Hello,

We sell radio-control gear under our own brand and want a digital servo of the standard size for aircraft, helicopters and small robots. We expect to sell 20,000 a year.

It must drop into a 40.5 x 20.5 mm cut-out and screw down on the usual 49.5 x 10 mm pattern, through 4.4 mm holes open to the ends. Keep it within 60 mm long, 50 mm high to the shaft tip and 31 mm deep below the mounting plate, and under 75 g. The output axis lies 10 mm from the middle of the pattern. It takes 25-tooth, 5.9 mm horns with an M3 screw. The 300 mm lead ends in a three-way receiver plug at 2.54 mm pitch, plus in the middle.

It runs on 6.0 to 8.4 V from a 1 to 2 ms pulse. At 8.4 V we advertise 1.96 N m peak and 500 degrees a second, and it must hold 0.65 N m for as long as the pilot asks. Links attach 20 mm or more from the axis. We need 120 degrees of travel, no more than 1 degree of play, and end stops that survive full torque. Water resistance isn't needed.

Customers strip gears in crashes, so they must be able to change them with hand tools. Our blue should show on the body, with room on top for a 9 x 14 mm label.

Our contract maker has presses, die casting, lathes, mills, gear cutting, plastics, rubber and metal-powder moulding, printing and board assembly, and buys in extrusions, plating, heat treatment and catalogue parts.

Regards

**Design reasoning**

**What the ratings demand**

1. **Load case.** The target is 1.96 N m. The current limit lets through about 2.1 N m, so I size the structure for that. On a 20 mm horn it means 2.1 / 0.020 = 105 N sideways on the shaft.

2. **Motor.** A brushed coreless motor, 17 mm across and 20 mm long, gives 10.5 mN m at 3.4 A and 25,500 rpm free. Its light rotor suits quick reversals, and it needs only two wires and one bridge. A brushless motor would need a third bridge leg and commutation on a board of 18 x 17.6 mm.

3. **Ratio.** Held to 3.0 A, the motor gives 3.0 x 3.09 = 9.3 mN m. With an estimated efficiency of 0.79, 1.96 N m needs at least 268:1. The speed allows at most 25,500 x 6 / 500 = 306:1. I choose 289:1.

**Fitting the train into 20 mm of width**

4. **Four spur stages.** Three stages would need 6.6:1 each. A last pinion of 13 teeth in module 0.4 would then drive a 34 mm wheel, in a case 20.1 mm wide. Four stages (9:48, 11:50, 13:48 and 13:42) keep the largest wheel at 17.3 mm. The first three are module 0.3, the last 0.4.

5. **Upright motor.** A motor lying down would need an angle drive to turn the corner. Upright at x = 9.55 mm from the case centre, it leaves a bay beside it for sensor and electronics.

6. **Two pins for three gears.** The first and third gears share a pin at x = 1; the second runs at x = 10.15, almost over the motor shaft. A hollow tower in the deck bridges the motor pinion and holds that pin, and the second wheel is hat-shaped to cover it. A pin for each gear would need more length.

7. **Pins.** On the middle pin the last mesh puts 266 N and the one before it 96 N. Ignoring the gear's own stiffness, the pin bends with 152 N x 6.25 mm = 950 N mm, or about 1,200 MPa at 2 mm diameter. A 1.5 mm pin would see 2,900 MPa. I use hardened needle rollers; that they stand 1,200 MPa in fatigue, as the load reverses, isn't shown and must be worked out with the gear's stiffness. Brass bushes hold three of their ends and the tower the fourth. The worst bush presses on the nylon with 210 N / (5.5 x 1.2 mm) = 32 MPa.

8. **Gear materials.** The last mesh carries 2.1 / 0.0084 = 250 N along the pitch circle. I estimate root stresses near 500 MPa, still to be tested. That rules out plastic teeth. The three compound gears' pinions, the third wheel and the output gear are case-hardened 16MnCr5. The first two wheels are 42CrMo4, cut from tempered bar, and the motor pinion is phosphor bronze.

**Holding the output shaft**

9. **Two ball bearings.** The lower, 6 x 12 x 3 mm, lies in a recess under the output gear, so it adds no height. The upper, 6 x 10 x 3 mm, lies in the cover's boss, 8.7 mm above. With mesh and horn loads in their worst direction, and the link at mid-height of the exposed spline, the lower carries 213 + 59 = 272 N against a static rating of 295 N. The upper carries 54 + 164 = 218 N, which is all of its rating.

10. **Loose where it must come apart.** Only the standing rings are pressed, into the cover and onto the deck. The output gear slides into both bearings and lifts out by hand.

11. **Stops.** A lug on the output gear meets posts in the cover at 95 degrees each way. At 2.1 N m the contact sees 332 N on 5.6 mm², or 59 MPa. A round pin would touch along a line and crush the plastic.

**Feedback and heat**

12. **Position.** A 5 kilohm potentiometer sits under the deck in line with the output. A magnetic sensor wouldn't wear, but would need a magnet in the gear and a second board below it. A nylon key with crush ribs joins shaft and gear without play.

13. **Holding torque.** After two seconds of stall the controller allows 0.92 A: 0.92 x 3.09 x 289 x 0.79 = 0.65 N m. The winding then makes 0.92² x 2.47 = 2.1 W. An all-plastic body would trap that heat, so the middle of the case is an aluminium sleeve with a seat round the motor. Anodising gives it the blue.

**Making 20,000 a year**

- Gear cover, deck and bottom cover: PA6-GF30, in two-plate moulds with no slides. The bearing, bush and pin seats in cover and deck are moulded with stock and each set is cut in one set-up, to hold the gear shafts to 0.04 mm; the motor's pilot stays as moulded, within 0.11 mm.
- Sleeve: 6063-T6 extrusion, as every long feature runs straight through. It is sawn, and its ends and motor seat are milled.
- Output gear: metal injection moulded with spline, lug and key slot, then tapped, hobbed, hardened and ground on its bearing seats.
- Other gears: turned and hobbed. Wheels are broached to fit their pinions' turned-down teeth, which key them.
- Sensor key: moulded PA6. Strain relief: moulded EPDM. Bushes: turned brass.
- Label and insulating pad: die-cut. Board: four-layer FR4.
- Bought: motor and its connector, potentiometer, bearings, pins, screws, and the lead with its plug.

**Wires**

- The flat lead leaves the output end through the strain relief, which grips it ahead of the solder joints.
- Two motor wires loop under the motor and three sensor wires loop through the bay, so the board can be lifted out.
- The motor wires plug into the board from below, as soldered ones would keep customers from changing the motor with hand tools. The connector is rated 3 A, the controller's limit, and is 2.0 mm high in the 3.1 mm between board and bottom cover.

**Order of assembly**

1. Press the bushes, far pin and upper bearing into their mouldings. Press the pinion on the motor, solder on its two wires with their plug, and screw motor and potentiometer under the deck.
2. Lower the deck onto the sleeve. Press each wheel on its pinion with retaining compound.
3. Lower the first gear, slide it 0.4 mm into mesh and drop in the middle pin. Add the second gear.
4. Press on the lower bearing, set the potentiometer to mid track and fit the key. Add the output gear, then the third gear, and grease them.
5. Fit the cover with two M1.6 x 16 screws, which reach 3.0 mm into the sleeve.
6. Draw the lead through the strain relief, solder lead and sensor wires to the board, then insert board and strain relief together and plug in the motor. Close the bottom cover with four 2 x 30 mm screws, which reach 4.6 mm into the gear cover. Calibrate, test and label.

**Check against the brief**

| Target | Verdict |
|---|---|
| Cut-out 40.5 x 20.5 mm | To be tested: the case is 40.1 x 20.1 mm, but the rubber strain relief stands out 4.8 mm and, 3.8 mm thick, can't fold into the 0.4 mm to spare. It must go in first, with the case tilted, and even in a thin plate the far end then follows only if the rubber is squashed by about 1.3 mm; if it jams, its nose must be cut to less than 0.4 mm |
| Hole pattern, axis position, horn, plug, lead | Met: 49.5 x 10 mm with open 4.4 mm holes; 10 mm; 25 teeth, 5.9 mm, M3; three ways at 2.54 mm, plus in the middle; 300 mm |
| 60 mm long, 50 high, 31 below the plate | Met: 54.2, 44.6 and 27.6 mm |
| 75 g | Met by the design mass, 64 g; to be weighed |
| 1.96 N m at 8.4 V | To be tested: 2.1 N m calculated, 1.96 if efficiency falls to 0.73 |
| 500 degrees/s | To be tested: the free motor speed allows 529 |
| 0.65 N m held | To be tested: calculated with no margin. The winding's temperature at 2.1 W is still to be worked out; a hot winding also gives less peak torque |
| 6.0 to 8.4 V, 1 to 2 ms pulse | To be tested with the controller |
| 120 degrees of travel | Met: 190 between stops |
| 1 degree of play | To be tested: estimated 0.6 |
| Stops at full torque | To be tested: a steady push at 2.1 N m gives 59 MPa on the post and about 226 N on the upper bearing. That is 4% over its static rating of 218 N, but a ball bearing that stands still, as here, may carry about twice its rating, 2 x 218 = 436 N, with only slight dents in its races. An impact at speed adds to both loads, which is to be tested |
| Links at 20 mm | With the link at mid-spline, the upper bearing has no margin at 2.1 N m, 7% at 1.96; to be tested. Open for higher links, as below |
| Gears changed with hand tools | Met for the output gear and the second and third compound gears, which lift out once the horn and six screws are off; not yet met for the first, whose wheel reaches 2.4 mm under the pressed-on lower bearing: a hand puller for it, or a looser seat, has to be designed and tested; met for the motor pinion, which is pressed on its shaft and can't be changed alone: the motor is sold as a spare with pinion, wires and plug on. With the second gear out, its two screws can be reached, and it leaves through the open bottom of the sleeve |
| Blue body, 9 x 14 mm label | Met: blue sleeve, 10.4 x 16 mm label |
| 20,000 a year | To be tested: the processes suit it, but the maker lists no grinding, which must be bought in for the output gear, and capacity is to be confirmed |

Some weak spots stay open. A ball link standing high above the horn, or a horn shorter than 20 mm, overloads the upper bearing. Each millimetre above mid-spline adds 12 N, so the bearing must grow or the buyer be asked to limit the link's height. The potentiometer wears. The case screws hold both covers, so the bottom cover comes loose during a gear change. The seams have no gaskets.

design.py (build123d, millimetres) builds the pieces and their assembly, and ends with product, the parts list, where each made piece names the folder of its shop programs. Its other words: bodies: what moves as one, the first standing still; joins: how the copies of a body hold; joints: a tree, each at 0 in the pose drawn; stops: copies that meet at the end of a range; couples: gears, screws, belts and cables; cables: drawn only; order: each copy with the way it comes from, and how far; show: about six seconds of the product at work; yearly: how many are made in a year; spec: the ratings, loads, sizes and flows of such a product; drives: what moves each axis; tolerances: datums, sizes and fits that matter, by piece. Part 1 of 2:

FILE: design.py
"""Standard-size digital RC servo: coreless motor, four spur stages, potentiometer feedback."""
import math
from collections import namedtuple

from build123d import *


# ---------------------------------------------------------------- case
LENGTH, WIDTH, CORNER_R = 40.1, 20.1, 1.3
BOTTOM_H, SLEEVE_H, DECK_H = 3.2, 20.6, 3.0
Z_SLEEVE = BOTTOM_H
Z_DECK = Z_SLEEVE + SLEEVE_H
Z_COVER = Z_DECK + DECK_H
DRAFT = 1.0
WALL, INSIDE_R = 1.2, 0.4
RIM = 1.0  # wall beside a locating lip
LIP_T, LIP_H, LIP_PLAY = 0.8, 1.0, 0.05
SKIRT_L, SKIRT_PLAY = LENGTH - 2 * CORNER_R, 0.1  # the gear cover's long walls run down to the sleeve; the deck shows at the ends
CASE_SCREW_X, CASE_SCREW_Y = 17.7, 7.7
CASE_SCREWS = [(sx * CASE_SCREW_X, sy * CASE_SCREW_Y) for sx in (-1, 1) for sy in (-1, 1)]
CASE_SCREW_D, CASE_SCREW_L, CASE_HEAD_D, CASE_HEAD_H = 2.0, 30.0, 3.6, 1.3
CASE_HOLE_D, CASE_PILOT_D = 2.3, 1.7
TOP_SCREW_X, TOP_SCREW_Y = -3.5, 8.1
TOP_SCREWS = [(TOP_SCREW_X, sy * TOP_SCREW_Y) for sy in (-1, 1)]
SMALL_SCREW_D, SMALL_PITCH, SMALL_HOLE_D = 1.6, 0.35, 1.8  # M1.6
TOP_SCREW_L, SHORT_SCREW_L = 16.0, 4.0

# ---------------------------------------------------------------- gear train, 289.2 : 1
PRESSURE_ANGLE = 20
Gear = namedtuple("Gear", "module teeth shift backlash trim", defaults=[0.0])  # trim shortens the tips, in modules
MOTOR_PINION, FIRST_WHEEL = Gear(0.3, 9, 0.4, 0.0), Gear(0.3, 48, -0.4, 0.07)
SMALL_PINION, SECOND_WHEEL = Gear(0.3, 11, 0.5, 0.0, 0.1), Gear(0.3, 50, -0.5, 0.05)
SECOND_PINION, THIRD_WHEEL = Gear(0.3, 13, 0.5, 0.0, 0.1), Gear(0.3, 48, -0.5, 0.025)  # on the same two pins as stage two
THIRD_PINION, OUTPUT_WHEEL = Gear(0.4, 13, 0.35, 0.0), Gear(0.4, 42, -0.35, 0.025)


def tip_d(gear):
    return round(gear.module * (gear.teeth + 2 + 2 * gear.shift - 2 * gear.trim), 2)


def root_d(gear):
    return gear.module * (gear.teeth - 2.5 + 2 * gear.shift)


def centres(pinion, wheel):
    return pinion.module * (pinion.teeth + wheel.teeth) / 2


OUTPUT_X = -10.0
MIDDLE_X = OUTPUT_X + centres(THIRD_PINION, OUTPUT_WHEEL)
FAR_X = MIDDLE_X + centres(SMALL_PINION, SECOND_WHEEL)
MOTOR_X = MIDDLE_X + centres(MOTOR_PINION, FIRST_WHEEL)
TRAVEL = 95  # degrees each way, to the stops
TIP_ROOM = 0.25  # between tooth tips and the case

PIN_D, PIN_TIGHT, MIDDLE_PIN_L, FAR_PIN_L, FAR_PIN_GRIP = 2.0, 0.02, 13.8, 7.8, 2.1  # the pins are 0 to 0.01 under size
BUSH_D, BUSH_BORE_D, BUSH_L, BUSH_FLANGE_D, BUSH_FLANGE_T = 5.5, 2.005, 1.6, 6.6, 0.3
BUSH_MOUTH, BUSH_LEAD, BUSH_TIGHT, BUSH_SEAT_MOUTH = 0.3, 0.25, 0.04, 0.15
STUB_TIGHT, STUB_PROUD = 0.02, 0.2  # a wheel on its pinion's stub teeth
HARD_FLANK_PLAY = 0.01  # the hardened third wheel is tight on the stub's tips only; the two soft wheels also on its flanks
Hub = namedtuple("Hub", "bore stub_d stub_l face flank_tight", defaults=[STUB_TIGHT])  # a pinion's bore, the stub that takes its wheel, and its full teeth
# The bores are reamed to size, and lapped to a plug gauge after hardening
SMALL_HUB, SECOND_HUB, THIRD_HUB = Hub(2.03, 3.6, 1.2, 1.9), Hub(2.02, 4.2, 1.2, 2.8), Hub(2.02, 5.4, 2.5, 4.4, -HARD_FLANK_PLAY)
MOTOR_PINION_L, MOTOR_PINION_BORE_D = 2.4, 1.45  # pressed on the shaft's knurl
HAT_D, HAT_BORE_D, HAT_H, HAT_BRIM, HAT_CHAMFER = 9.0, 7.0, 5.7, 1.3, 0.4
END_PLAY = 0.2
SEAT_STOCK = 0.1  # the seats in cover and deck are moulded with stock and cut in one set-up each

# heights in the train, from the deck's underside
FLOOR_T = 1.6
MOTOR_PINION_Z = 1.2
FIRST_Z = FLOOR_T + BUSH_FLANGE_T
THIRD_Z = FIRST_Z + SMALL_HUB.stub_l + SMALL_HUB.face
TRAIN_TOP = THIRD_Z + THIRD_HUB.face + THIRD_HUB.stub_l
SECOND_Z = TRAIN_TOP - SECOND_HUB.face - SECOND_HUB.stub_l
HAT_Z = SECOND_Z + SECOND_HUB.stub_l - HAT_H
OUTPUT_Z = 3.8
PIN_TOP = TRAIN_TOP + END_PLAY + BUSH_FLANGE_T + BUSH_L - 0.1
FAR_PIN_Z = SECOND_Z - FAR_PIN_GRIP

# ---------------------------------------------------------------- output gear, heights from its underside
# At 1.96 N m the mesh loads the lower bearing with 200 N and the upper with 50; a 20 mm horn makes that 260 and 210 at most.
Bearing = namedtuple("Bearing", "bore d width")
UPPER_BEARING, LOWER_BEARING = Bearing(6, 10, 3), Bearing(6, 12, 3)  # MR106 and MR126, static ratings 218 and 295 N
UPPER_SEAT_D, DECK_SEAT_D = UPPER_BEARING.d - 0.02, LOWER_BEARING.bore + 0.01  # the standing rings are light presses in cover and deck
JOURNAL_D, LOWER_SEAT_D = UPPER_BEARING.bore - 0.005, LOWER_BEARING.d + 0.005  # the output gear slides into both bearings
HUB_D, HUB_H, OUTPUT_FACE, WHEEL_ROOT_R = 13.8, 1.2, 4.1, 0.5
NECK_D, JOURNAL_Z = 6.8, 8.5
SPLINE_TEETH, SPLINE_D, SPLINE_ROOT_D, SPLINE_LAND = 25, 5.9, 5.3, 0.12  # mates with standard 25T servo horns
SPLINE_Z, OUTPUT_H, SPLINE_CHAMFER = 12.3, 17.0, 0.4
HORN_SCREW_D, HORN_PITCH, HORN_THREAD_L, HORN_DRILL_L, HORN_SINK_D = 3.0, 0.5, 5.0, 6.5, 3.4  # M3 horn screw
RECESS_D, RECESS_H = 10.6, 3.2  # clears the lower bearing's inner ring
CORING_D, CORING_Z = 2.8, 8.8  # keeps the shaft's wall even
KEY_L, KEY_W, KEY_H, KEY_R, KEY_CHAMFER, KEY_PLAY = 4.4, 3.9, 1.8, 1.2, 0.3, 0.16
KEY_Y = -0.35  # key and slot lie off the axis, so they go together one way only
KEY_SLOT_L = 5.4  # the key finds its place along it, and its gate's vestige has room
KEY_RIB_R, KEY_RIB_PITCH, KEY_TIGHT = 0.25, 1.4, 0.09  # crush ribs take all play out of the feedback
LUG_R, LUG_W, LUG_TOP = 7.6, 2.4, 8.0  # the stop on the wheel's face, inside the hob's path and under the grinding wheel's

# ---------------------------------------------------------------- gear cover, heights from its rim
TAB_Z, TAB_T, TAB_SPAN, TAB_W, TAB_R = 0.8, 2.5, 54.2, 18.2, 1.5
MOUNT_X, MOUNT_Y, MOUNT_D, MOUNT_SLOT = 49.5, 10.0, 4.4, 2.5  # standard servo mounting pattern
RIB_W, RIB_H, RIB_SLOPE_L, RIB_KNEE_R = 1.8, 1.6, 2.6, 2.0
SHOULDER_Z, PLATEAU_Z, DISC_Z, COLLAR_Z = 10.0, 12.0, 13.2, 14.0
PLATEAU_W, PLATEAU_END_X, PLATEAU_SLOPE_L, PLATEAU_LEAN = 18.3, 17.9, 2.1, 4.0
DISC_D, COLLAR_D, SHAFT_HOLE_D = 15.1, 10.6, 6.3
SHOULDER_R, EDGE_R, HIP_R = 0.4, 0.2, 0.6
NOTCH_W, NOTCH_FLARE, NOTCH_BLEND_R = 4.0, 0.7, 0.7
GROOVE_X, GROOVE_W, GROOVE_DEPTH, TONGUE_R = 2.2, 1.0, 0.3, 2.3
LABEL_X, LABEL_L, LABEL_W, LABEL_R, LABEL_T, LABEL_RECESS = 9.6, 10.4, 16.0, 0.5, 0.15, 0.2
VAULT_W, VAULT_END_X, VAULT_Z = 16.0, 15.4, 10.6  # room under the plateau
POST_R, COLUMN_R, BUSH_BOSS_R, BEARING_BOSS_R = 1.85, 1.75, 3.7, 6.2
STOP_POST_Z, STOP_POST_T, STOP_POST_R = 6.6, 4.5, 5.2
BEARING_BOSS_Z = OUTPUT_Z + JOURNAL_Z - DECK_H
UPPER_BEARING_Z = BEARING_BOSS_Z + END_PLAY
COVER_BUSH_Z = TRAIN_TOP + END_PLAY + BUSH_FLANGE_T - DECK_H

# ---------------------------------------------------------------- gear deck
TOWER_R, TOWER_DRAFT, TOWER_ROOM_H, TOWER_H, TOWER_POST_R = 3.4, 3.0, 4.0, 5.4, 2.0
PINION_ROOM_R, WINDOW_X = 2.2, MOTOR_X - 1.0
DECK_BOSS_R, DECK_BOSS_HOLE_D = 3.7, 3.1
BRACE_W, BRACE_H, PLINTH_R, SLIDE_IN = 2.0, 3.4, 4.2, 0.4
PAD_R, POT_BOSS_R, POT_BOSS_H, POT_PILOT_D = 2.0, 1.7, 3.5, 1.3
SIDE_LIPS = [(-15.0, -6.2), (-0.8, 15.0)]  # from x, to x
END_LIP_W = 10.0
SPIGOT_X, SPIGOT_Y, SPIGOT_L, SPIGOT_PLAY = -13.6, 4.0, 2.4, 0.2

# ---------------------------------------------------------------- sleeve
MOTOR_PLAY, SEAT_WALL, GAP_W, PORT_R, PORT_SLIT, RIB_R, PROFILE_R = 0.1, 1.2, 11.2, 2.35, 1.5, 1.9, 0.4
REBATE_H, REBATE_R = 2.1, 1.6
TOP_THREAD_L, TOP_DRILL_L = 4.0, 5.2

# ---------------------------------------------------------------- bottom cover
HEAD_RECESS, HEAD_RECESS_W, BOTTOM_R = 1.4, 4.0, 0.6
BOTTOM_LIP_X, BOTTOM_LIP_H, BOTTOM_LIP_PLAY = (-15.3, 3.5), 0.9, 0.12
PILOT, PILOT_D, PILOT_TOP = (-2.1, -5.3), 1.8, 6.8  # locates the board; with the cover turned round it lands on the motor seat's wall

# ---------------------------------------------------------------- motor and potentiometer
MOTOR_D, MOTOR_L, MOTOR_CAP_L, MOTOR_NOSE_D, MOTOR_NOSE_H, MOTOR_SHAFT_D = 17.0, 20.0, 2.0, 5.0, 0.8, 1.5
MOTOR_SCREW_Y, MOTOR_THREAD_L, MOTOR_LUG_Y, MOTOR_LUG_H = 5.2, 3.0, 5.0, 1.6
POT_D, POT_H, POT_PLATE_T, POT_EAR_Y, POT_EAR_R, POT_NOSE_D, POT_NOSE_H = 10.0, 4.6, 0.8, 6.8, 1.7, 4.2, 0.8
POT_SHAFT_D, POT_FLAT_Y, POT_LUG_X, POT_LUG_PITCH, POT_LUG_H = 2.8, 0.7, 5.6, 2.2, 2.0
MOTOR_NOSE_SEAT_D, POT_NOSE_SEAT_D, NOSE_SEAT_H = MOTOR_NOSE_D + 0.04, POT_NOSE_D + 0.1, MOTOR_NOSE_H + 0.1
KEY_Z = OUTPUT_Z + RECESS_H

# ---------------------------------------------------------------- board, lead and plug
BOARD_X, BOARD_L, BOARD_W, BOARD_T, BOARD_NOTCH_R, BOARD_HOLE_D = -8.6, 18.0, 17.6, 1.0, 1.5, 2.1
Z_BOARD = Z_SLEEVE + REBATE_H - BOARD_T
LEAD_PADS = [(-15.9, y) for y in (-1.6, 0.0, 1.6)]  # signal, plus, ground
SOCKET_X, SOCKET_L, SOCKET_W, SOCKET_H, SOCKET_WALL, SOCKET_FLOOR = -2.2, 4.8, 6.0, 1.0, 0.5, 0.2  # under the board, for the motor's plug
LINK_H = 2.0  # socket and plug together; the wires leave the plug below the socket's rim
MOTOR_WIRE_ENDS = [(SOCKET_X + SOCKET_L / 2 - SOCKET_WALL, y) for y in (0.85, -0.85)]
POT_PADS = [(x, -7.2) for x in (-13.1, -11.3, -9.5)]  # 3.3 V, wiper, ground
FOAM_X, FOAM_L, FOAM_W, FOAM_R, FOAM_T = -10.0, 9.0, 14.0, 1.0, 2.0  # the controller chip squeezes it by a third
MOTOR_WIRE_D, POT_WIRE_D, WIRE_LOOP_R, WIRE_TRAY_Z = 0.9, 0.7, 3.0, 2.2  # the loops let the board be lifted out
CORE_D, LEAD_H, LEAD_L = 1.3, 2.7, 300.0  # height over the bottom cover's rim
RELIEF_H, RELIEF_NECK_W, RELIEF_W, RELIEF_FLANGE_T = 4.6, 5.8, 7.2, 1.0
RELIEF_NOSE_L, RELIEF_NOSE_H, RELIEF_TAPER = 4.8, 3.8, 4.0
RELIEF_FLARE, RELIEF_FLARE_L = 0.4, 1.5  # leads the ribbon in
RELIEF_SLOT = (3 * CORE_D - 0.2, CORE_D - 0.2)  # grips the ribbon
PLUG_L, PLUG_W, PLUG_T, PLUG_PITCH = 14.0, 7.9, 2.6, 2.54  # mates with a receiver's 2.54 pin header

UP = (Align.CENTER, Align.CENTER, Align.MIN)
DOWN = (Align.CENTER, Align.CENTER, Align.MAX)


# ================================================================ helpers
def level(z):
    return Plane.XY.offset(z)


def slope(degrees):
    return math.tan(math.radians(degrees))


def pegs(places, radius, z0, z1, draft=0.0, mode=Mode.ADD):
    """Round bosses or holes from z0 to z1; with draft they narrow toward z1."""
    far, height = radius - abs(z1 - z0) * slope(draft), abs(z1 - z0)
    with Locations(*[(x, y, min(z0, z1)) for x, y in places]):
        if draft:
            Cone(*((radius, far) if z1 > z0 else (far, radius)), height, align=UP, mode=mode)
        else:
            Cylinder(radius, height, align=UP, mode=mode)


def case_outline(z, inset=0.0, radius=CORNER_R):
    with BuildSketch(level(z)) as outline:
        RectangleRounded(LENGTH - 2 * inset, WIDTH - 2 * inset, radius)
    return outline.sketch


def turned(points):
    """Half section (radius, z) of a round piece."""
    with BuildSketch(Plane.XZ) as section:
        with BuildLine():
            Polyline(*points, close=True)
        make_face()
    return section.sketch


def ring_section(bore, outside, length, outer_chamfer, inner_chamfer):
    r, big, a, b = bore / 2, outside / 2, outer_chamfer, inner_chamfer
    outer = [(big - a, 0), (big, a), (big, length - a), (big - a, length)] if a else [(big, 0), (big, length)]
    inner = [(r + b, length), (r, length - b), (r, b), (r + b, 0)] if b else [(r, length), (r, 0)]
    return outer + inner


def drilled_hole(x, y, top, thread_d, thread_l, drill_d, drill_l):
    """A blind tapped hole, with the drill's point."""
    pegs([(x, y)], thread_d / 2, top, top - thread_l, mode=Mode.SUBTRACT)
    pegs([(x, y)], drill_d / 2, top, top - drill_l, mode=Mode.SUBTRACT)
    with Locations((x, y, top - drill_l)):
        Cone(0, drill_d / 2, drill_d / 2 / slope(59), align=DOWN, mode=Mode.SUBTRACT)


def teeth(gear, z=0.0, tip=None, root=None):
    """Involute outline with a tooth on +x."""
    pitch_r, pressure = gear.module * gear.teeth / 2, math.radians(PRESSURE_ANGLE)
    base_r, tip_r, root_r = pitch_r * math.cos(pressure), (tip or tip_d(gear)) / 2, (root or root_d(gear)) / 2
    thickness = gear.module * (math.pi / 2 + 2 * gear.shift * math.tan(pressure)) - gear.backlash

    def half_angle(r):
        roll = math.acos(min(base_r / r, 1))
        return thickness / (2 * pitch_r) + math.tan(pressure) - pressure - math.tan(roll) + roll

    def at(r, angle):
        return r * math.cos(angle), r * math.sin(angle)

    foot_r, step = max(base_r, root_r), 2 * math.pi / gear.teeth
    radii = [foot_r + (tip_r - foot_r) * share for share in (0, 0.1, 0.35, 0.65, 1)]
    with BuildSketch(level(z)) as outline:
        with BuildLine():
            for middle in (k * step for k in range(gear.teeth)):
                for side in (-1, 1):
                    Spline(*[at(r, middle + side * half_angle(r)) for r in radii])
                    if root_r < foot_r:
                        Line(*[at(r, middle + side * half_angle(r)) for r in (root_r, foot_r)])
                land, foot = half_angle(tip_r), half_angle(root_r)
                ThreePointArc(*[at(tip_r, middle + a) for a in (-land, 0, land)])
                ThreePointArc(*[at(root_r, middle + a) for a in (foot, step / 2, step - foot)])
        make_face()
    return outline.sketch


def stub_socket(pinion, hub):
    """The broached hole by which a wheel grips its pinion's stub teeth."""
    return teeth(pinion._replace(backlash=hub.flank_tight), tip=hub.stub_d - STUB_TIGHT, root=root_d(pinion) + 0.1)


def bush_seats(places, mouth_z, floor_z, stock, mode):
    """Countersunk seats for the pins' bushes; stock is left on their walls."""
    radius = (BUSH_D - BUSH_TIGHT) / 2
    pegs(places, radius - stock, mouth_z, floor_z, mode=mode)
    pegs(places, radius + BUSH_SEAT_MOUTH, mouth_z, mouth_z + math.copysign(BUSH_SEAT_MOUTH + stock, floor_z - mouth_z), 45, mode=mode)


# ================================================================ case
def cover_skin():
    """The gear cover's outside, solid."""
    with BuildPart() as plateau:
        with BuildSketch(level(SHOULDER_Z)):
            with Locations((OUTPUT_X, 0)):
                Circle(PLATEAU_W / 2)
                Rectangle(PLATEAU_END_X + PLATEAU_SLOPE_L - OUTPUT_X, PLATEAU_W, align=(Align.MIN, Align.CENTER))
        extrude(amount=PLATEAU_Z - SHOULDER_Z, taper=PLATEAU_LEAN)
        split(bisect_by=Plane((PLATEAU_END_X, 0, SHOULDER_Z), z_dir=(PLATEAU_Z - SHOULDER_Z, 0, PLATEAU_SLOPE_L)), keep=Keep.BOTTOM)
        fillet([e for e in plateau.edges() if SHOULDER_Z + 0.1 < e.center().Z < PLATEAU_Z - 0.1 and e.center().X > 0], HIP_R)
        fillet(plateau.edges().group_by(Axis.Z)[-1], EDGE_R)

    # mounting tabs, with open holes and a rib each
    with BuildPart() as tabs:
        with BuildSketch(level(TAB_Z)):
            RectangleRounded(TAB_SPAN, TAB_W, TAB_R)
        extrude(amount=TAB_T)
        fillet(tabs.edges().group_by(Axis.Z)[-1], EDGE_R)
        with BuildSketch(level(TAB_Z)):
            with GridLocations(MOUNT_X, MOUNT_Y, 2, 2):
                Circle(MOUNT_D / 2)
            with GridLocations(TAB_SPAN, MOUNT_Y, 2, 2):
                Rectangle(TAB_SPAN - MOUNT_X, MOUNT_SLOT)
        extrude(amount=TAB_T, mode=Mode.SUBTRACT)
    with BuildPart() as ribs:
        with BuildSketch(Plane.XZ) as profile:
            with Locations((0, TAB_Z + TAB_T - EDGE_R)):
                Trapezoid(TAB_SPAN, RIB_H + EDGE_R, math.degrees(math.atan2(RIB_H + EDGE_R, RIB_SLOPE_L)), align=(Align.CENTER, Align.MIN))
            fillet(profile.vertices().group_by(Axis.Y)[-1], RIB_KNEE_R)
        extrude(amount=RIB_W / 2, both=True)
        fillet([e for e in ribs.edges().filter_by(Plane.XZ) if e.center().Z > TAB_Z + TAB_T], EDGE_R)

    with BuildPart() as skin:
        # the long walls run on down beside the deck
        extrude(case_outline(TAB_Z), amount=SKIRT_PLAY - DECK_H - TAB_Z, taper=DRAFT / 2)
        with GridLocations(SKIRT_L + LENGTH, 0, 2, 1):
            Box(LENGTH, WIDTH, DECK_H, align=DOWN, mode=Mode.SUBTRACT)
        extrude(case_outline(TAB_Z), amount=SHOULDER_Z - TAB_Z, taper=DRAFT)
        fillet(skin.edges().group_by(Axis.Z)[-1], SHOULDER_R)
        add(plateau.part)
        # stepped boss round the output
        for diameter, z0, z1 in ((DISC_D, PLATEAU_Z, DISC_Z), (COLLAR_D, DISC_Z, COLLAR_Z)):
            pegs([(OUTPUT_X, 0)], diameter / 2, z0, z1, 2 * DRAFT)
            fillet(skin.edges().group_by(Axis.Z)[-1], EDGE_R)
        add([tabs.part, ribs.part])
        # notches for the heads of the top screws
        with BuildSketch(level(SHOULDER_Z)) as notches:
            with Locations(TOP_SCREWS[1]):
                Circle(NOTCH_W / 2)
                flare, mouth = NOTCH_W / 2 + 2 * NOTCH_FLARE, PLATEAU_W / 2 - TOP_SCREW_Y - NOTCH_FLARE
                Polygon((NOTCH_W / 2, 0), (NOTCH_W / 2, mouth), (flare, mouth + 2 * NOTCH_FLARE), (-flare, mouth + 2 * NOTCH_FLARE),
                        (-NOTCH_W / 2, mouth), (-NOTCH_W / 2, 0), align=None)
            fillet([v for v in notches.vertices() if abs(v.Y - TOP_SCREW_Y - mouth) < 0.01], NOTCH_BLEND_R)
            mirror(about=Plane.XZ)
        extrude(amount=PLATEAU_Z - SHOULDER_Z, mode=Mode.SUBTRACT)
        # groove across the plateau, round its tongue
        with BuildSketch(level(PLATEAU_Z)) as groove:
            with Locations((GROOVE_X, 0)):
                Rectangle(GROOVE_W, WIDTH, align=(Align.MIN, Align.CENTER))
                Circle(TONGUE_R + GROOVE_W)
                Circle(TONGUE_R, mode=Mode.SUBTRACT)
                Rectangle(LABEL_L, 2 * TONGUE_R, align=(Align.MIN, Align.CENTER), mode=Mode.SUBTRACT)
            with Locations((GROOVE_X + GROOVE_W, 0)):
                Rectangle(LABEL_L, WIDTH, align=(Align.MIN, Align.CENTER), mode=Mode.SUBTRACT)
            fillet([v for v in groove.vertices() if v.X > GROOVE_X + GROOVE_W / 2 and abs(v.Y) < 2 * TONGUE_R], GROOVE_W / 2)
        extrude(amount=-GROOVE_DEPTH, mode=Mode.SUBTRACT)
        # recess for the label
        with BuildSketch(level(PLATEAU_Z)):
            with Locations((LABEL_X, 0)):
                RectangleRounded(LABEL_L + 0.2, LABEL_W + 0.2, LABEL_R)
        extrude(amount=-LABEL_RECESS, mode=Mode.SUBTRACT)
    return skin.part


def cover_room(stock=0.0):
    """All that is hollow in the gear cover; stock is left on the walls of the three seats."""
    ceiling, seat_r, seat_top = SHOULDER_Z - WALL, UPPER_SEAT_D / 2, UPPER_BEARING_Z + UPPER_BEARING.width
    gear_top = OUTPUT_Z + HUB_H + OUTPUT_FACE - DECK_H + END_PLAY + TIP_ROOM
    with BuildPart() as room:
        extrude(case_outline(0, RIM, CORNER_R / 2), amount=ceiling, taper=DRAFT / 2)
        fillet(room.edges().group_by(Axis.Z)[-1], INSIDE_R)
        with BuildSketch(level(ceiling)):
            with Locations((OUTPUT_X, 0)):
                Circle(VAULT_W / 2)
                Rectangle(VAULT_END_X - OUTPUT_X, VAULT_W, align=(Align.MIN, Align.CENTER))
            with Locations(*TOP_SCREWS):
                Circle(NOTCH_W / 2 + LIP_T, mode=Mode.SUBTRACT)
        extrude(amount=VAULT_Z - ceiling, taper=2 * DRAFT)
        fillet(room.edges().group_by(Axis.Z)[-1], INSIDE_R)
        # corner posts, and columns round the top screws
        for x, y in CASE_SCREWS:
            with BuildSketch():
                with Locations((x + math.copysign(POST_R, x), y + math.copysign(POST_R, y))):
                    RectangleRounded(4 * POST_R, 4 * POST_R, POST_R)
            extrude(amount=ceiling, taper=-DRAFT / 2, mode=Mode.SUBTRACT)
        for x, y in TOP_SCREWS:
            with BuildSketch():
                with Locations((x, y + math.copysign(COLUMN_R, y))):
                    RectangleRounded(2 * COLUMN_R + 0.2, 4 * COLUMN_R, COLUMN_R)
            extrude(amount=ceiling, taper=-DRAFT / 2, mode=Mode.SUBTRACT)
        pegs([(OUTPUT_X, 0)], tip_d(OUTPUT_WHEEL) / 2 + TIP_ROOM + 0.05, 0, gear_top, DRAFT / 2)
        pegs([(MIDDLE_X, 0)], tip_d(THIRD_WHEEL) / 2 + TIP_ROOM + 0.05, 0, BEARING_BOSS_Z, DRAFT / 2)
        # bosses for the upper bearing and the two bushes, tied by a rib
        pegs([(OUTPUT_X, 0)], BEARING_BOSS_R, BEARING_BOSS_Z, VAULT_Z, mode=Mode.SUBTRACT)
        pegs([(MIDDLE_X, 0), (FAR_X, 0)], BUSH_BOSS_R, COVER_BUSH_Z, VAULT_Z, mode=Mode.SUBTRACT)
        with Locations((OUTPUT_X, 0, COVER_BUSH_Z)):
            Box(FAR_X - OUTPUT_X, WALL, VAULT_Z - COVER_BUSH_Z, align=(Align.MIN, Align.CENTER, Align.MIN), mode=Mode.SUBTRACT)
        # posts that the output gear's lug meets at each end of the travel; they lean on the wall and the screws' columns
        with BuildSketch(level(STOP_POST_Z)):
            with Locations(Location((OUTPUT_X, 0), 180 - TRAVEL) * Pos(0, -LUG_W / 2)):
                Rectangle(WIDTH, STOP_POST_T, align=(Align.MIN, Align.MAX))
            mirror(about=Plane.XZ)
            with Locations((OUTPUT_X, 0)):
                Circle(STOP_POST_R, mode=Mode.SUBTRACT)
            with Locations((MIDDLE_X, 0)):
                Circle(tip_d(THIRD_WHEEL) / 2 + TIP_ROOM + 0.05, mode=Mode.SUBTRACT)
        extrude(amount=VAULT_Z - STOP_POST_Z, mode=Mode.SUBTRACT)
        # seats and holes
        revolve(Pos(OUTPUT_X, 0) * turned([
            (0, BEARING_BOSS_Z), (seat_r + 0.3, BEARING_BOSS_Z), (seat_r - stock, BEARING_BOSS_Z + 0.3 + stock),
            (seat_r - stock, seat_top), (seat_r - 0.7, seat_top), (seat_r - 0.7, seat_top + 0.2),
            (SHAFT_HOLE_D / 2, seat_top + 0.2), (SHAFT_HOLE_D / 2, COLLAR_Z), (0, COLLAR_Z)]), Axis((OUTPUT_X, 0, 0), (0, 0, 1)))
        bush_seats([(MIDDLE_X, 0), (FAR_X, 0)], COVER_BUSH_Z, COVER_BUSH_Z + BUSH_L, stock, Mode.ADD)
        pegs(CASE_SCREWS, CASE_PILOT_D / 2, 0, ceiling, DRAFT / 2)
        pegs(CASE_SCREWS, CASE_HOLE_D / 2, 0, 0.4, 40)
        pegs(TOP_SCREWS, SMALL_HOLE_D / 2 + 0.05, 0, SHOULDER_Z, DRAFT / 2)
        # the deck's room between the long walls
        with BuildSketch():
            Rectangle(SKIRT_L + 1, WIDTH - 2 * RIM)
        extrude(amount=SKIRT_PLAY - DECK_H, taper=-DRAFT / 2)
    return room.part


def make_gear_cover():
    skin, room = cover_skin(), cover_room()
    with BuildPart() as cover:
        add(skin)
        add(room, mode=Mode.SUBTRACT)
    return cover.part


def deck_underside():
    """The pockets that open downward: pilots of motor and potentiometer, and the motor pinion's room in the tower."""
    with BuildPart() as pockets:
        pegs([(MOTOR_X, 0)], MOTOR_NOSE_SEAT_D / 2, 0, NOSE_SEAT_H)
        pegs([(MOTOR_X, 0)], PINION_ROOM_R, 0, TOWER_ROOM_H, TOWER_DRAFT)
        pegs([(OUTPUT_X, 0)], POT_NOSE_SEAT_D / 2, 0, NOSE_SEAT_H)
    return pockets.part


def make_gear_deck(stock=0.0):
    """Stock is left on the bearing's post and in the seats of bush and pin."""
    lip_out = RIM + LIP_PLAY
    pot_screws = [(OUTPUT_X, sy * POT_EAR_Y) for sy in (-1, 1)]
    pockets = deck_underside()
    with BuildPart() as tower:
        pegs([(FAR_X, 0)], TOWER_R, 0, TOWER_H, TOWER_DRAFT)
        split(bisect_by=Plane((WINDOW_X, 0, 0), z_dir=(1, 0, -slope(DRAFT))), keep=Keep.TOP)
        pegs([(FAR_X, 0)], TOWER_POST_R, TOWER_ROOM_H, SECOND_Z, DRAFT)
    with BuildPart() as well:
        with BuildSketch(level(FLOOR_T)) as plan:
            Rectangle(LENGTH - 2 * (lip_out + LIP_T), WIDTH - 2 * (lip_out + LIP_T))
            with Locations(*CASE_SCREWS, *TOP_SCREWS):
                Circle(PAD_R, mode=Mode.SUBTRACT)
            with Locations((MIDDLE_X, 0)):
                Circle(tip_d(FIRST_WHEEL) / 2 + TIP_ROOM)
            fillet(plan.vertices(), WALL / 2)
        extrude(amount=DECK_H)
        fillet(well.edges().group_by(Axis.Z)[0], INSIDE_R)
    with BuildPart() as deck:
        extrude(case_outline(0), amount=DECK_H)
        add(well.part, mode=Mode.SUBTRACT)
        # the sides are set back for the gear cover's long walls
        with GridLocations(0, WIDTH, 1, 2):
            Box(SKIRT_L + 2 * SKIRT_PLAY, 2 * lip_out, DECK_H, align=UP, mode=Mode.SUBTRACT)
        # lips that set the gear cover
        with BuildSketch(level(DECK_H)):
            with GridLocations(LENGTH - 2 * lip_out - LIP_T, 0, 2, 1):
                Rectangle(LIP_T, END_LIP_W)
            for x0, x1 in SIDE_LIPS:
                with Locations(((x0 + x1) / 2, 0)), GridLocations(0, WIDTH - 2 * lip_out - LIP_T, 1, 2):
                    Rectangle(x1 - x0, LIP_T)
        extrude(amount=LIP_H)
        chamfer([e for e in deck.edges().group_by(Axis.Z)[-1] if min(LENGTH / 2 - abs(e.center().X), WIDTH / 2 - abs(e.center().Y)) < lip_out + 0.1], 0.3)
        # spigots that enter the sleeve
        with BuildSketch():
            with GridLocations(LENGTH - 2 * (WALL + SPIGOT_PLAY) - LIP_T, 2 * SPIGOT_Y, 2, 2):
                Rectangle(LIP_T, SPIGOT_L)
            with Locations((SPIGOT_X, 0)), GridLocations(0, WIDTH - 2 * (WALL + SPIGOT_PLAY) - LIP_T, 1, 2):
                Rectangle(SPIGOT_L, LIP_T)
        extrude(amount=-LIP_H)
        chamfer([e for e in deck.edges().group_by(Axis.Z)[0] if min(LENGTH / 2 - abs(e.center().X), WIDTH / 2 - abs(e.center().Y)) < WALL + SPIGOT_PLAY + 0.1], 0.3)
        # boss for the lower bearing, braced to the rim clear of the first wheel's way in
        with BuildSketch(level(FLOOR_T)):
            with Locations((OUTPUT_X, 0)):
                Circle(PLINTH_R)
                Rectangle(BRACE_W, WIDTH - 2 * lip_out - LIP_T)
                Rectangle(OUTPUT_X + LENGTH / 2 - lip_out - LIP_T / 2, BRACE_W, align=(Align.MAX, Align.CENTER))
        extrude(amount=BRACE_H - FLOOR_T)
        pegs([(OUTPUT_X, 0)], DECK_BOSS_R, BRACE_H, OUTPUT_Z)
        pegs([(MIDDLE_X - SLIDE_IN, 0)], tip_d(FIRST_WHEEL) / 2 + TIP_ROOM, FLOOR_T, OUTPUT_Z, mode=Mode.SUBTRACT)
        post_r, boss_top = DECK_SEAT_D / 2 + stock, OUTPUT_Z + LOWER_BEARING.width
        pegs([(OUTPUT_X, 0)], DECK_SEAT_D / 2 + SEAT_STOCK, FLOOR_T, OUTPUT_Z)
        pegs([(OUTPUT_X, 0)], post_r, OUTPUT_Z, boss_top)
        chamfer(deck.edges().group_by(Axis.Z)[-1], 0.3 + stock)
        pegs([(OUTPUT_X, 0)], DECK_BOSS_HOLE_D / 2, 0, boss_top, mode=Mode.SUBTRACT)
        # tower that carries the far pin over the motor pinion
        add(tower.part)
        add(pockets, mode=Mode.SUBTRACT)
        pegs([(FAR_X, 0)], (PIN_D - PIN_TIGHT) / 2 - stock, FAR_PIN_Z, SECOND_Z, mode=Mode.SUBTRACT)
        # the bush's seat, and holes for the screws; those along the sides open toward the cover's walls
        bush_seats([(MIDDLE_X, 0)], FLOOR_T, 0, stock, Mode.SUBTRACT)
        pegs(pot_screws, POT_BOSS_R, FLOOR_T, POT_BOSS_H)
        pegs(pot_screws, POT_PILOT_D / 2, 0, POT_BOSS_H, mode=Mode.SUBTRACT)
        pegs([(MOTOR_X, sy * MOTOR_SCREW_Y) for sy in (-1, 1)], SMALL_HOLE_D / 2, 0, DECK_H, mode=Mode.SUBTRACT)
        with BuildSketch():
            for places, diameter in ((TOP_SCREWS, SMALL_HOLE_D), (CASE_SCREWS, CASE_HOLE_D)):
                with Locations(*[(x, y + math.copysign(diameter / 2, y)) for x, y in places]):
                    SlotCenterToCenter(diameter, diameter, rotation=90)
        extrude(amount=DECK_H, mode=Mode.SUBTRACT)
    return deck.part


def sleeve_section(seat_d):
    """The extruded profile: electronics bay, motor seat, four screw ports and two ribs."""
    inner_x, inner_y = LENGTH / 2 - WALL, WIDTH / 2 - WALL
    with BuildSketch() as voids:
        with Locations((-inner_x, 0)):
            Rectangle(inner_x + MOTOR_X, 2 * inner_y, align=(Align.MIN, Align.CENTER))
        with Locations((MOTOR_X, 0)):
            Circle((MOTOR_D + MOTOR_PLAY) / 2 + SEAT_WALL, mode=Mode.SUBTRACT)
            Circle(seat_d / 2)
            Rectangle(inner_x - MOTOR_X, GAP_W, align=(Align.MIN, Align.CENTER))
        with Locations(*TOP_SCREWS):
            Circle(RIB_R, mode=Mode.SUBTRACT)
        with Locations(*CASE_SCREWS[:2]):
            Circle(PORT_R, mode=Mode.SUBTRACT)
        with Locations(*CASE_SCREWS):
            Circle(CASE_HOLE_D / 2)
        with GridLocations(2 * inner_x - PORT_SLIT, 0, 2, 1):
            Rectangle(PORT_SLIT, 2 * CASE_SCREW_Y)
    with BuildSketch() as section:
        RectangleRounded(LENGTH, WIDTH, CORNER_R)
        add(voids.sketch, mode=Mode.SUBTRACT)
        fillet([v for v in section.vertices() if abs(v.X) < inner_x - 0.1 and abs(v.Y) < inner_y + 0.1], PROFILE_R)
    return section.sketch


def make_sleeve():
    section = sleeve_section(MOTOR_D + MOTOR_PLAY)
    with BuildPart() as sleeve:
        extrude(section, amount=SLEEVE_H)
        # rebate for the bottom cover's lips and the board, and the notch for the lead
        extrude(case_outline(0, RIM, REBATE_R), amount=REBATE_H, mode=Mode.SUBTRACT)
        with Locations((-LENGTH / 2, 0, 0)):
            Box(4 * WALL, RELIEF_NECK_W, RELIEF_H, align=UP, mode=Mode.SUBTRACT)
        for x, y in TOP_SCREWS:
            drilled_hole(x, y, SLEEVE_H, SMALL_SCREW_D, TOP_THREAD_L, SMALL_SCREW_D - SMALL_PITCH, TOP_DRILL_L)
    return sleeve.part


def bottom_tray():
    """The hollow under the board and the motor's lugs."""
    inset = RIM + BOTTOM_LIP_PLAY + LIP_T
    with BuildPart() as tray:
        with BuildSketch(level(WALL)) as plan:
            Rectangle(LENGTH - 2 * inset, WIDTH - 2 * inset)
            with Locations(*CASE_SCREWS):
                Circle(HEAD_RECESS_W / 2 + RIM, mode=Mode.SUBTRACT)
            fillet(plan.vertices(), WALL / 2)
        extrude(amount=BOTTOM_H - WALL)
        pegs([PILOT], PILOT_D / 2, WALL, BOTTOM_H, DRAFT / 2, mode=Mode.SUBTRACT)
        fillet(tray.edges().group_by(Axis.Z)[0], INSIDE_R)
    return tray.part


def make_bottom_cover():
    lip_out, tray = RIM + BOTTOM_LIP_PLAY, bottom_tray()
    with BuildPart() as cover:
        extrude(case_outline(BOTTOM_H), amount=-BOTTOM_H, taper=DRAFT)
        fillet(cover.edges().group_by(Axis.Z)[0], BOTTOM_R)
        # open corners for the screw heads
        with BuildSketch():
            with GridLocations(2 * CASE_SCREW_X + HEAD_RECESS_W, 2 * CASE_SCREW_Y + HEAD_RECESS_W, 2, 2):
                RectangleRounded(2 * HEAD_RECESS_W, 2 * HEAD_RECESS_W, HEAD_RECESS_W / 2)
        extrude(amount=HEAD_RECESS, mode=Mode.SUBTRACT)
        add(tray, mode=Mode.SUBTRACT)
        # lips that enter the sleeve and carry the board
        with BuildSketch(level(BOTTOM_H)):
            with GridLocations(LENGTH - 2 * lip_out - LIP_T, 0, 2, 1):
                Rectangle(LIP_T, 2 * CASE_SCREW_Y - HEAD_RECESS_W)
            with Locations((-LENGTH / 2, 0)):
                Rectangle(LENGTH, RELIEF_W + 0.4, mode=Mode.SUBTRACT)
            with Locations((sum(BOTTOM_LIP_X) / 2, 0)), GridLocations(0, WIDTH - 2 * lip_out - LIP_T, 1, 2):
                Rectangle(BOTTOM_LIP_X[1] - BOTTOM_LIP_X[0], LIP_T)
        extrude(amount=BOTTOM_LIP_H)
        chamfer([e for e in cover.edges().group_by(Axis.Z)[-1] if min(LENGTH / 2 - abs(e.center().X), WIDTH / 2 - abs(e.center().Y)) < lip_out + 0.1], 0.3)
        # the board's pilot
        pegs([PILOT], PILOT_D / 2, WALL, PILOT_TOP, DRAFT / 2)
        chamfer(cover.edges().group_by(Axis.Z)[-1], 0.5)
        pegs(CASE_SCREWS, CASE_HOLE_D / 2, HEAD_RECESS, BOTTOM_H, mode=Mode.SUBTRACT)
    return cover.part


def make_label():
    with BuildPart() as label:
        with BuildSketch():
            RectangleRounded(LABEL_L, LABEL_W, LABEL_R)
        extrude(amount=LABEL_T)
    return label.part


def relief_passage(beyond=0.0):
    """The slot for the ribbon, flared at the nose; it runs on so far outside."""
    def across(x):
        return Plane.YZ.offset(x).shift_origin((x, 0, LEAD_H))

    with BuildPart() as passage:
        with BuildSketch(across(RELIEF_FLARE_L - RELIEF_NOSE_L)) as slot:
            SlotOverall(*RELIEF_SLOT)
        with BuildSketch(across(-RELIEF_NOSE_L)) as mouth:
            SlotOverall(*[size + 2 * RELIEF_FLARE for size in RELIEF_SLOT])
        loft()
        extrude(slot.sketch, amount=RELIEF_NOSE_L - RELIEF_FLARE_L + WALL + RELIEF_FLANGE_T)
        if beyond:
            extrude(mouth.sketch, amount=-beyond)
    return passage.part


def make_strain_relief():
    """Its origin lies on the case's end face; the groove takes the sleeve's wall."""
    passage = relief_passage()
    with BuildPart() as relief:
        with BuildSketch(Plane.YZ):
            with Locations((0, LEAD_H)):
                RectangleRounded(RELIEF_W, RELIEF_NOSE_H, 0.6)
        extrude(amount=-RELIEF_NOSE_L, taper=RELIEF_TAPER)
        with BuildSketch():
            Rectangle(WALL, RELIEF_NECK_W, align=(Align.MIN, Align.CENTER))
            with Locations((WALL, 0)):
                Rectangle(RELIEF_FLANGE_T, RELIEF_W, align=(Align.MIN, Align.CENTER))
        extrude(amount=RELIEF_H)
        add(passage, mode=Mode.SUBTRACT)
    return relief.part


def output_section(stock=0.0):
    """Half section of the output gear; stock is left on the two bearing seats, tapered for draft."""
    teeth_top, tip_r, spline_r = HUB_H + OUTPUT_FACE, tip_d(OUTPUT_WHEEL) / 2, SPLINE_D / 2
    journal_r, seat_r = JOURNAL_D / 2, LOWER_SEAT_D / 2
    with BuildSketch(Plane.XZ) as section:
        with BuildLine():
            Polyline((HUB_D / 2, 0), (HUB_D / 2, HUB_H), (tip_r, HUB_H), (tip_r, teeth_top), (NECK_D / 2, teeth_top), (NECK_D / 2, JOURNAL_Z),
                     (journal_r + stock, JOURNAL_Z), (journal_r + 0.7 * stock, SPLINE_Z - 0.4), (spline_r, SPLINE_Z),
                     (spline_r, OUTPUT_H - SPLINE_CHAMFER), (spline_r - SPLINE_CHAMFER, OUTPUT_H), (HORN_SINK_D / 2, OUTPUT_H),
                     (0, OUTPUT_H - HORN_SINK_D / 2), (0, RECESS_H), (RECESS_D / 2, RECESS_H), (RECESS_D / 2, LOWER_BEARING.width),
                     (seat_r - stock, LOWER_BEARING.width), (seat_r - 0.7 * stock, 0.3), (seat_r + 0.2, 0), close=True)
        make_face()
        fillet([v for v in section.vertices() if v.X < tip_r - 1 and min(abs(v.Y - HUB_H), abs(v.Y - teeth_top)) < 0.01], WHEEL_ROOT_R)
    return section.sketch


def spline_corners():
    """The serrations, with a flat at each tip and root."""
    step, corners = 360 / SPLINE_TEETH, []
    land = math.degrees(SPLINE_LAND / SPLINE_D)
    for k in range(SPLINE_TEETH):
        for diameter, angle in ((SPLINE_D, -land), (SPLINE_D, land), (SPLINE_ROOT_D, step / 2 - land), (SPLINE_ROOT_D, step / 2 + land)):
            corners.append(Vector(diameter / 2, 0).rotate(Axis.Z, k * step + angle))
    return corners


def output_blank(stock=0.0):
    """The output gear as it is moulded: spline, stop lug and key slot, but no teeth yet."""
    section = output_section(stock)
    with BuildPart() as blank:
        revolve(section)
        with BuildSketch(level(HUB_H + OUTPUT_FACE)):
            Rectangle(LUG_R, LUG_W, align=(Align.MAX, Align.CENTER))
        extrude(amount=LUG_TOP - HUB_H - OUTPUT_FACE)
        with BuildSketch(level(SPLINE_Z)):
            Circle(SPLINE_D)
            Polygon(*spline_corners(), align=None, mode=Mode.SUBTRACT)
        extrude(amount=OUTPUT_H - SPLINE_Z, mode=Mode.SUBTRACT)
        with BuildSketch(level(RECESS_H)):
            with Locations((0, KEY_Y)):
                RectangleRounded(KEY_SLOT_L, KEY_W + KEY_PLAY, KEY_R + KEY_PLAY)
        extrude(amount=KEY_H + END_PLAY, mode=Mode.SUBTRACT)
        chamfer([e for e in blank.edges(Select.LAST) if abs(e.center().Z - RECESS_H) < 0.01], KEY_CHAMFER)
        pegs([(0, 0)], CORING_D / 2, RECESS_H + KEY_H, CORING_Z, DRAFT, mode=Mode.SUBTRACT)
    return blank.part


def make_output_gear():
    blank, wheel = output_blank(), teeth(OUTPUT_WHEEL, tip=tip_d(OUTPUT_WHEEL) + 0.02)
    with BuildPart() as gear:
        add(blank)
        with BuildSketch(level(HUB_H)):
            Circle(tip_d(OUTPUT_WHEEL))
            add(wheel, mode=Mode.SUBTRACT)
        extrude(amount=OUTPUT_FACE, mode=Mode.SUBTRACT)
        drilled_hole(0, 0, OUTPUT_H, HORN_SCREW_D, HORN_THREAD_L, HORN_SCREW_D - HORN_PITCH, HORN_DRILL_L)
    return gear.part


def make_motor_pinion():
    with BuildPart() as pinion:
        extrude(teeth(MOTOR_PINION), amount=MOTOR_PINION_L)
        pegs([(0, 0)], MOTOR_PINION_BORE_D / 2, 0, MOTOR_PINION_L, mode=Mode.SUBTRACT)
    return pinion.part


def pinion_profile(form, hub):
    """Half section of a pinion's outside, from the stub's end up."""
    stub_r, tip_r = hub.stub_d / 2, tip_d(form) / 2
    return [(stub_r - 0.15, 0), (stub_r, 0.3), (stub_r, hub.stub_l), (tip_r, hub.stub_l), (tip_r, hub.stub_l + hub.face)]


def stub_pinion(form, hub):
    """The teeth run the whole length, and are turned down where the wheel sits."""
    with BuildPart() as pinion:
        revolve(turned([(hub.bore / 2, 0), *pinion_profile(form, hub), (hub.bore / 2, hub.stub_l + hub.face)]))
        extrude(teeth(form, tip=tip_d(form) + 0.02), amount=hub.stub_l + hub.face, mode=Mode.INTERSECT)
    return pinion.part


def make_small_pinion():
    return stub_pinion(SMALL_PINION, SMALL_HUB)


def make_second_pinion():
    return stub_pinion(SECOND_PINION, SECOND_HUB)


def make_third_pinion():
    return stub_pinion(THIRD_PINION, THIRD_HUB)


def make_first_wheel():
    with BuildPart() as wheel:
        extrude(teeth(FIRST_WHEEL), amount=SMALL_HUB.stub_l - STUB_PROUD)
        extrude(stub_socket(SMALL_PINION, SMALL_HUB), amount=SMALL_HUB.stub_l, mode=Mode.SUBTRACT)
    return wheel.part


def make_second_wheel():
    with BuildPart() as wheel:
        extrude(teeth(SECOND_WHEEL), amount=HAT_BRIM)
        pegs([(0, 0)], HAT_D / 2, HAT_BRIM, HAT_H)
        chamfer(wheel.edges().group_by(Axis.Z)[-1], HAT_CHAMFER)
        pegs([(0, 0)], HAT_BORE_D / 2, 0, HAT_H - SECOND_HUB.stub_l + STUB_PROUD, mode=Mode.SUBTRACT)
        extrude(stub_socket(SECOND_PINION, SECOND_HUB), amount=HAT_H, mode=Mode.SUBTRACT)
    return wheel.part


def make_third_wheel():
    with BuildPart() as wheel:
        extrude(teeth(THIRD_WHEEL), amount=THIRD_HUB.stub_l - STUB_PROUD)
        extrude(stub_socket(THIRD_PINION, THIRD_HUB), amount=THIRD_HUB.stub_l, mode=Mode.SUBTRACT)
    return wheel.part


def bush_profile():
    """Half section of a bush's outside, knurled where it sits; the flange stands on z = 0."""
    return [(BUSH_D / 2 - 0.15, -BUSH_L), (BUSH_D / 2, BUSH_LEAD - BUSH_L), (BUSH_D / 2, 0), (BUSH_FLANGE_D / 2, 0), (BUSH_FLANGE_D / 2, BUSH_FLANGE_T)]


def make_pin_bush():
    bore_r = BUSH_BORE_D / 2
    with BuildPart() as bush:
        revolve(turned([(bore_r, -BUSH_L), *bush_profile(), (bore_r + BUSH_MOUTH, BUSH_FLANGE_T), (bore_r, BUSH_FLANGE_T - BUSH_MOUTH)]))
    return bush.part


def blade(play=0.0, z=0.0):
    """The potentiometer shaft's end, with its one flat; at mid track the flat faces +y."""
    with BuildSketch(level(z)) as section:
        with Locations(Rot(Z=90)):
            Circle((POT_SHAFT_D + play) / 2)
        with Locations((0, POT_FLAT_Y + play / 2)):
            Rectangle(2 * POT_SHAFT_D, POT_SHAFT_D, align=(Align.CENTER, Align.MIN), mode=Mode.SUBTRACT)
    return section.sketch


def key_socket():
    """The hole for the potentiometer's shaft: two crush ribs on the flat, one across from them, and a lead-in at each end."""
    shaft, rib_out = blade(KEY_PLAY), KEY_RIB_R - KEY_TIGHT / 2
    with BuildPart() as socket:
        with BuildSketch():
            add(shaft)
            with Locations(*[(sx * KEY_RIB_PITCH / 2, POT_FLAT_Y + rib_out) for sx in (-1, 1)], (0, -POT_SHAFT_D / 2 - rib_out)):
                Circle(KEY_RIB_R, mode=Mode.SUBTRACT)
        extrude(amount=KEY_H)
        for end, inner in ((0, KEY_CHAMFER), (KEY_H, KEY_H - KEY_CHAMFER)):
            loft([blade(2 * KEY_CHAMFER, end), blade(-2 * KEY_TIGHT, inner)])
    return socket.part


def make_sensor_key():
    socket, over_ribs = key_socket(), KEY_PLAY + KEY_TIGHT
    with BuildPart() as key:
        with BuildSketch(), Locations((0, KEY_Y)):
            Rectangle(KEY_L + 0.02, KEY_W + over_ribs + 0.02)
        extrude(amount=KEY_H)
        chamfer(key.edges().filter_by(Plane.XY), KEY_CHAMFER)
        with BuildSketch(), Locations((0, KEY_Y)):
            RectangleRounded(KEY_L, KEY_W, KEY_R)
            with GridLocations(KEY_RIB_PITCH, KEY_W + over_ribs - 2 * KEY_RIB_R, 2, 2):
                Circle(KEY_RIB_R)
        extrude(amount=KEY_H, mode=Mode.INTERSECT)
        add(socket, mode=Mode.SUBTRACT)
    return key.part


# ================================================================ electronics
def make_control_board():
    with BuildPart() as board:
        with BuildSketch() as outline:
            Rectangle(BOARD_L, BOARD_W)
            with Locations(*[(x - BOARD_X - BOARD_NOTCH_R, y + math.copysign(BOARD_NOTCH_R, y)) for x, y in CASE_SCREWS[:2]]):
                RectangleRounded(4 * BOARD_NOTCH_R, 4 * BOARD_NOTCH_R, BOARD_NOTCH_R / 2, mode=Mode.SUBTRACT)
            with Locations((PILOT[0] - BOARD_X, PILOT[1])):
                Circle(BOARD_HOLE_D / 2, mode=Mode.SUBTRACT)
        extrude(amount=BOARD_T)
    return board.part


def make_insulating_pad():
    with BuildPart() as pad:
        with BuildSketch():
            RectangleRounded(FOAM_L, FOAM_W, FOAM_R)
        extrude(amount=FOAM_T)
    return pad.part

# ================================================================ bought parts
def make_motor():
    """Can, rear cap and lugs; the front face lies on z = 0."""
    with BuildPart() as motor:
        r = MOTOR_D / 2
        revolve(turned([(0, MOTOR_NOSE_H), (MOTOR_NOSE_D / 2 - 0.2, MOTOR_NOSE_H), (MOTOR_NOSE_D / 2, MOTOR_NOSE_H - 0.2), (MOTOR_NOSE_D / 2, 0),
                        (r - 0.3, 0), (r, -0.3), (r, MOTOR_CAP_L - MOTOR_L), (r - 0.2, MOTOR_CAP_L - MOTOR_L), (r - 0.2, 0.5 - MOTOR_L), (r - 0.7, -MOTOR_L),
                        (2.5, -MOTOR_L), (2.2, -MOTOR_L - 0.6), (0, -MOTOR_L - 0.6)]))
        pegs([(0, 0)], MOTOR_SHAFT_D / 2 + 0.02, MOTOR_CAP_L - MOTOR_L, MOTOR_NOSE_H, mode=Mode.SUBTRACT)
        pegs([(0, sy * MOTOR_SCREW_Y) for sy in (-1, 1)], SMALL_SCREW_D / 2, 0, -MOTOR_THREAD_L, mode=Mode.SUBTRACT)
        with Locations((0, 0, -MOTOR_L)), GridLocations(0, 2 * MOTOR_LUG_Y, 1, 2):
            Box(0.3, 1.6, MOTOR_LUG_H, align=DOWN)
    return motor.part


def make_motor_shaft():
    with BuildPart() as shaft:
        pegs([(0, 0)], MOTOR_SHAFT_D / 2, MOTOR_CAP_L - MOTOR_L, MOTOR_PINION_Z + MOTOR_PINION_L)
        chamfer(shaft.edges().group_by(Axis.Z)[-1], 0.15)
    return shaft.part


def make_potentiometer():
    """The face of its mounting plate lies on z = 0."""
    with BuildPart() as pot:
        pegs([(0, 0)], POT_D / 2, 0, -POT_H)
        pegs([(0, 0)], POT_NOSE_D / 2, 0, POT_NOSE_H)
        chamfer(pot.edges().group_by(Axis.Z)[-1], 0.2)
        with BuildSketch():
            SlotCenterToCenter(2 * POT_EAR_Y, 2 * POT_EAR_R, rotation=90)
            with GridLocations(0, 2 * POT_EAR_Y, 1, 2):
                Circle(SMALL_HOLE_D / 2, mode=Mode.SUBTRACT)
        extrude(amount=-POT_PLATE_T)
        pegs([(0, 0)], POT_SHAFT_D / 2 + 0.02, 1 - POT_H, POT_NOSE_H, mode=Mode.SUBTRACT)
        # terminal block and three lugs
        with Locations((0, 0, -POT_H)):
            Box(POT_LUG_X + 0.6, 3 * POT_LUG_PITCH, POT_H / 2, align=(Align.MIN, Align.CENTER, Align.MIN))
        with Locations((POT_LUG_X, 0, -POT_H)), GridLocations(0, POT_LUG_PITCH, 1, 3):
            Box(0.3, 1.0, POT_LUG_H, align=DOWN)
    return pot.part


def make_potentiometer_shaft():
    with BuildPart() as shaft:
        pegs([(0, 0)], POT_SHAFT_D / 2, 1 - POT_H, KEY_Z)
        extrude(blade(z=KEY_Z), amount=KEY_H)
        chamfer(shaft.edges().group_by(Axis.Z)[-1], 0.2)
    return shaft.part


def bearing_ring(size, outer):
    """The outer ring is drawn with its balls and cage."""
    land = (size.d - size.bore) / 5
    with BuildPart() as ring:
        if outer:
            revolve(turned(ring_section(size.d - 2 * land + 0.4, size.d, size.width, 0.1, 0)))
            revolve(Pos(0, 0, 0.2) * turned(ring_section(size.bore + 2 * land - 0.2, size.d - land, size.width - 0.4, 0, 0)))
        else:
            revolve(turned(ring_section(size.bore, size.bore + 2 * land - 0.3, size.width, 0, 0.1)))
    return ring.part


def make_upper_bearing_outer():
    return bearing_ring(UPPER_BEARING, True)


def make_upper_bearing_inner():
    return bearing_ring(UPPER_BEARING, False)


def make_lower_bearing_outer():
    return bearing_ring(LOWER_BEARING, True)


def make_lower_bearing_inner():
    return bearing_ring(LOWER_BEARING, False)


def ground_pin(length):
    with BuildPart() as pin:
        Cylinder(PIN_D / 2, length, align=UP)
        chamfer(pin.edges().filter_by(GeomType.CIRCLE), 0.2)
    return pin.part


def make_middle_pin():
    return ground_pin(MIDDLE_PIN_L)


def make_far_pin():
    return ground_pin(FAR_PIN_L)


def make_top_screw():
    head_d, head_h, key = 3.0, 1.6, 1.5
    with BuildPart() as screw:
        Cylinder(head_d / 2, head_h, align=UP)
        fillet(screw.edges().group_by(Axis.Z)[-1], 0.2)
        Cylinder(SMALL_SCREW_D / 2, TOP_SCREW_L, align=DOWN)
        chamfer(screw.edges().group_by(Axis.Z)[0], 0.2)
        with BuildSketch(level(head_h)):
            RegularPolygon(key / 2, 6, major_radius=False)
        extrude(amount=-0.9, mode=Mode.SUBTRACT)
    return screw.part


def pan_screw(diameter, length, head_d, head_h):
    with BuildPart() as screw:
        Cylinder(head_d / 2, head_h, align=UP)
        fillet(screw.edges().group_by(Axis.Z)[-1], head_h / 2)
        Cylinder(diameter / 2, length, align=DOWN)
        chamfer(screw.edges().group_by(Axis.Z)[0], 0.2)
        with BuildSketch(level(head_h)):
            Rectangle(diameter, diameter / 4)
            Rectangle(diameter / 4, diameter)
        extrude(amount=-0.6 * head_h, mode=Mode.SUBTRACT)
    return screw.part


def make_case_screw():
    return pan_screw(CASE_SCREW_D, CASE_SCREW_L, CASE_HEAD_D, CASE_HEAD_H)


def make_motor_screw():
    return pan_screw(SMALL_SCREW_D, SHORT_SCREW_L, 3.2, 1.3)


def make_potentiometer_screw():
    return pan_screw(SMALL_SCREW_D, SHORT_SCREW_L, 3.0, 1.1)


def make_motor_socket():
    """It hangs under the board, open downward; its rim grips the plug all round."""
    with BuildPart() as socket:
        Box(SOCKET_L, SOCKET_W, SOCKET_H, align=DOWN)
        with Locations((0, 0, -SOCKET_FLOOR)):
            Box(SOCKET_L - 2 * SOCKET_WALL, SOCKET_W - 2 * SOCKET_WALL, SOCKET_H, align=DOWN, mode=Mode.SUBTRACT)
    return socket.part


def make_motor_plug():
    """Drawn in its place in the socket, with the same origin."""
    with BuildPart() as plug:
        with Locations((0, 0, -SOCKET_FLOOR)):
            Box(SOCKET_L - 2 * SOCKET_WALL + 0.02, SOCKET_W - 2 * SOCKET_WALL + 0.02, LINK_H - SOCKET_FLOOR, align=DOWN)
    return plug.part


def make_plug():
    """The lead enters at x = 0, the pins of the receiver at the far end."""
    with BuildPart() as plug:
        Box(PLUG_L, PLUG_W, PLUG_T, align=(Align.MIN, Align.CENTER, Align.MIN))
        chamfer(plug.edges().filter_by(Axis.X).group_by(Axis.Z)[0], 0.6)  # keys it in its socket
        with GridLocations(0, PLUG_PITCH, 1, 3):
            with Locations((0, 0, PLUG_T / 2)):
                Box(3, 1.7, 1.7, mode=Mode.SUBTRACT)
            with Locations((PLUG_L, 0, PLUG_T / 2)):
                Box(12, 0.8, 0.8, mode=Mode.SUBTRACT)
            with Locations((0.6 * PLUG_L, 0, PLUG_T)):
                Box(3, 1.4, 0.6, mode=Mode.SUBTRACT)
    return plug.part


# ================================================================ places in the case
def on_deck(x, z, turn=0.0, y=0.0, flip=False):
    return Location((x, y, Z_DECK + z), (180 * flip, 0, turn))


FIRST_TURN = 180  # sets a gap of the small pinion opposite the mating tooth
COVER_BUSH_AT = DECK_H + COVER_BUSH_Z
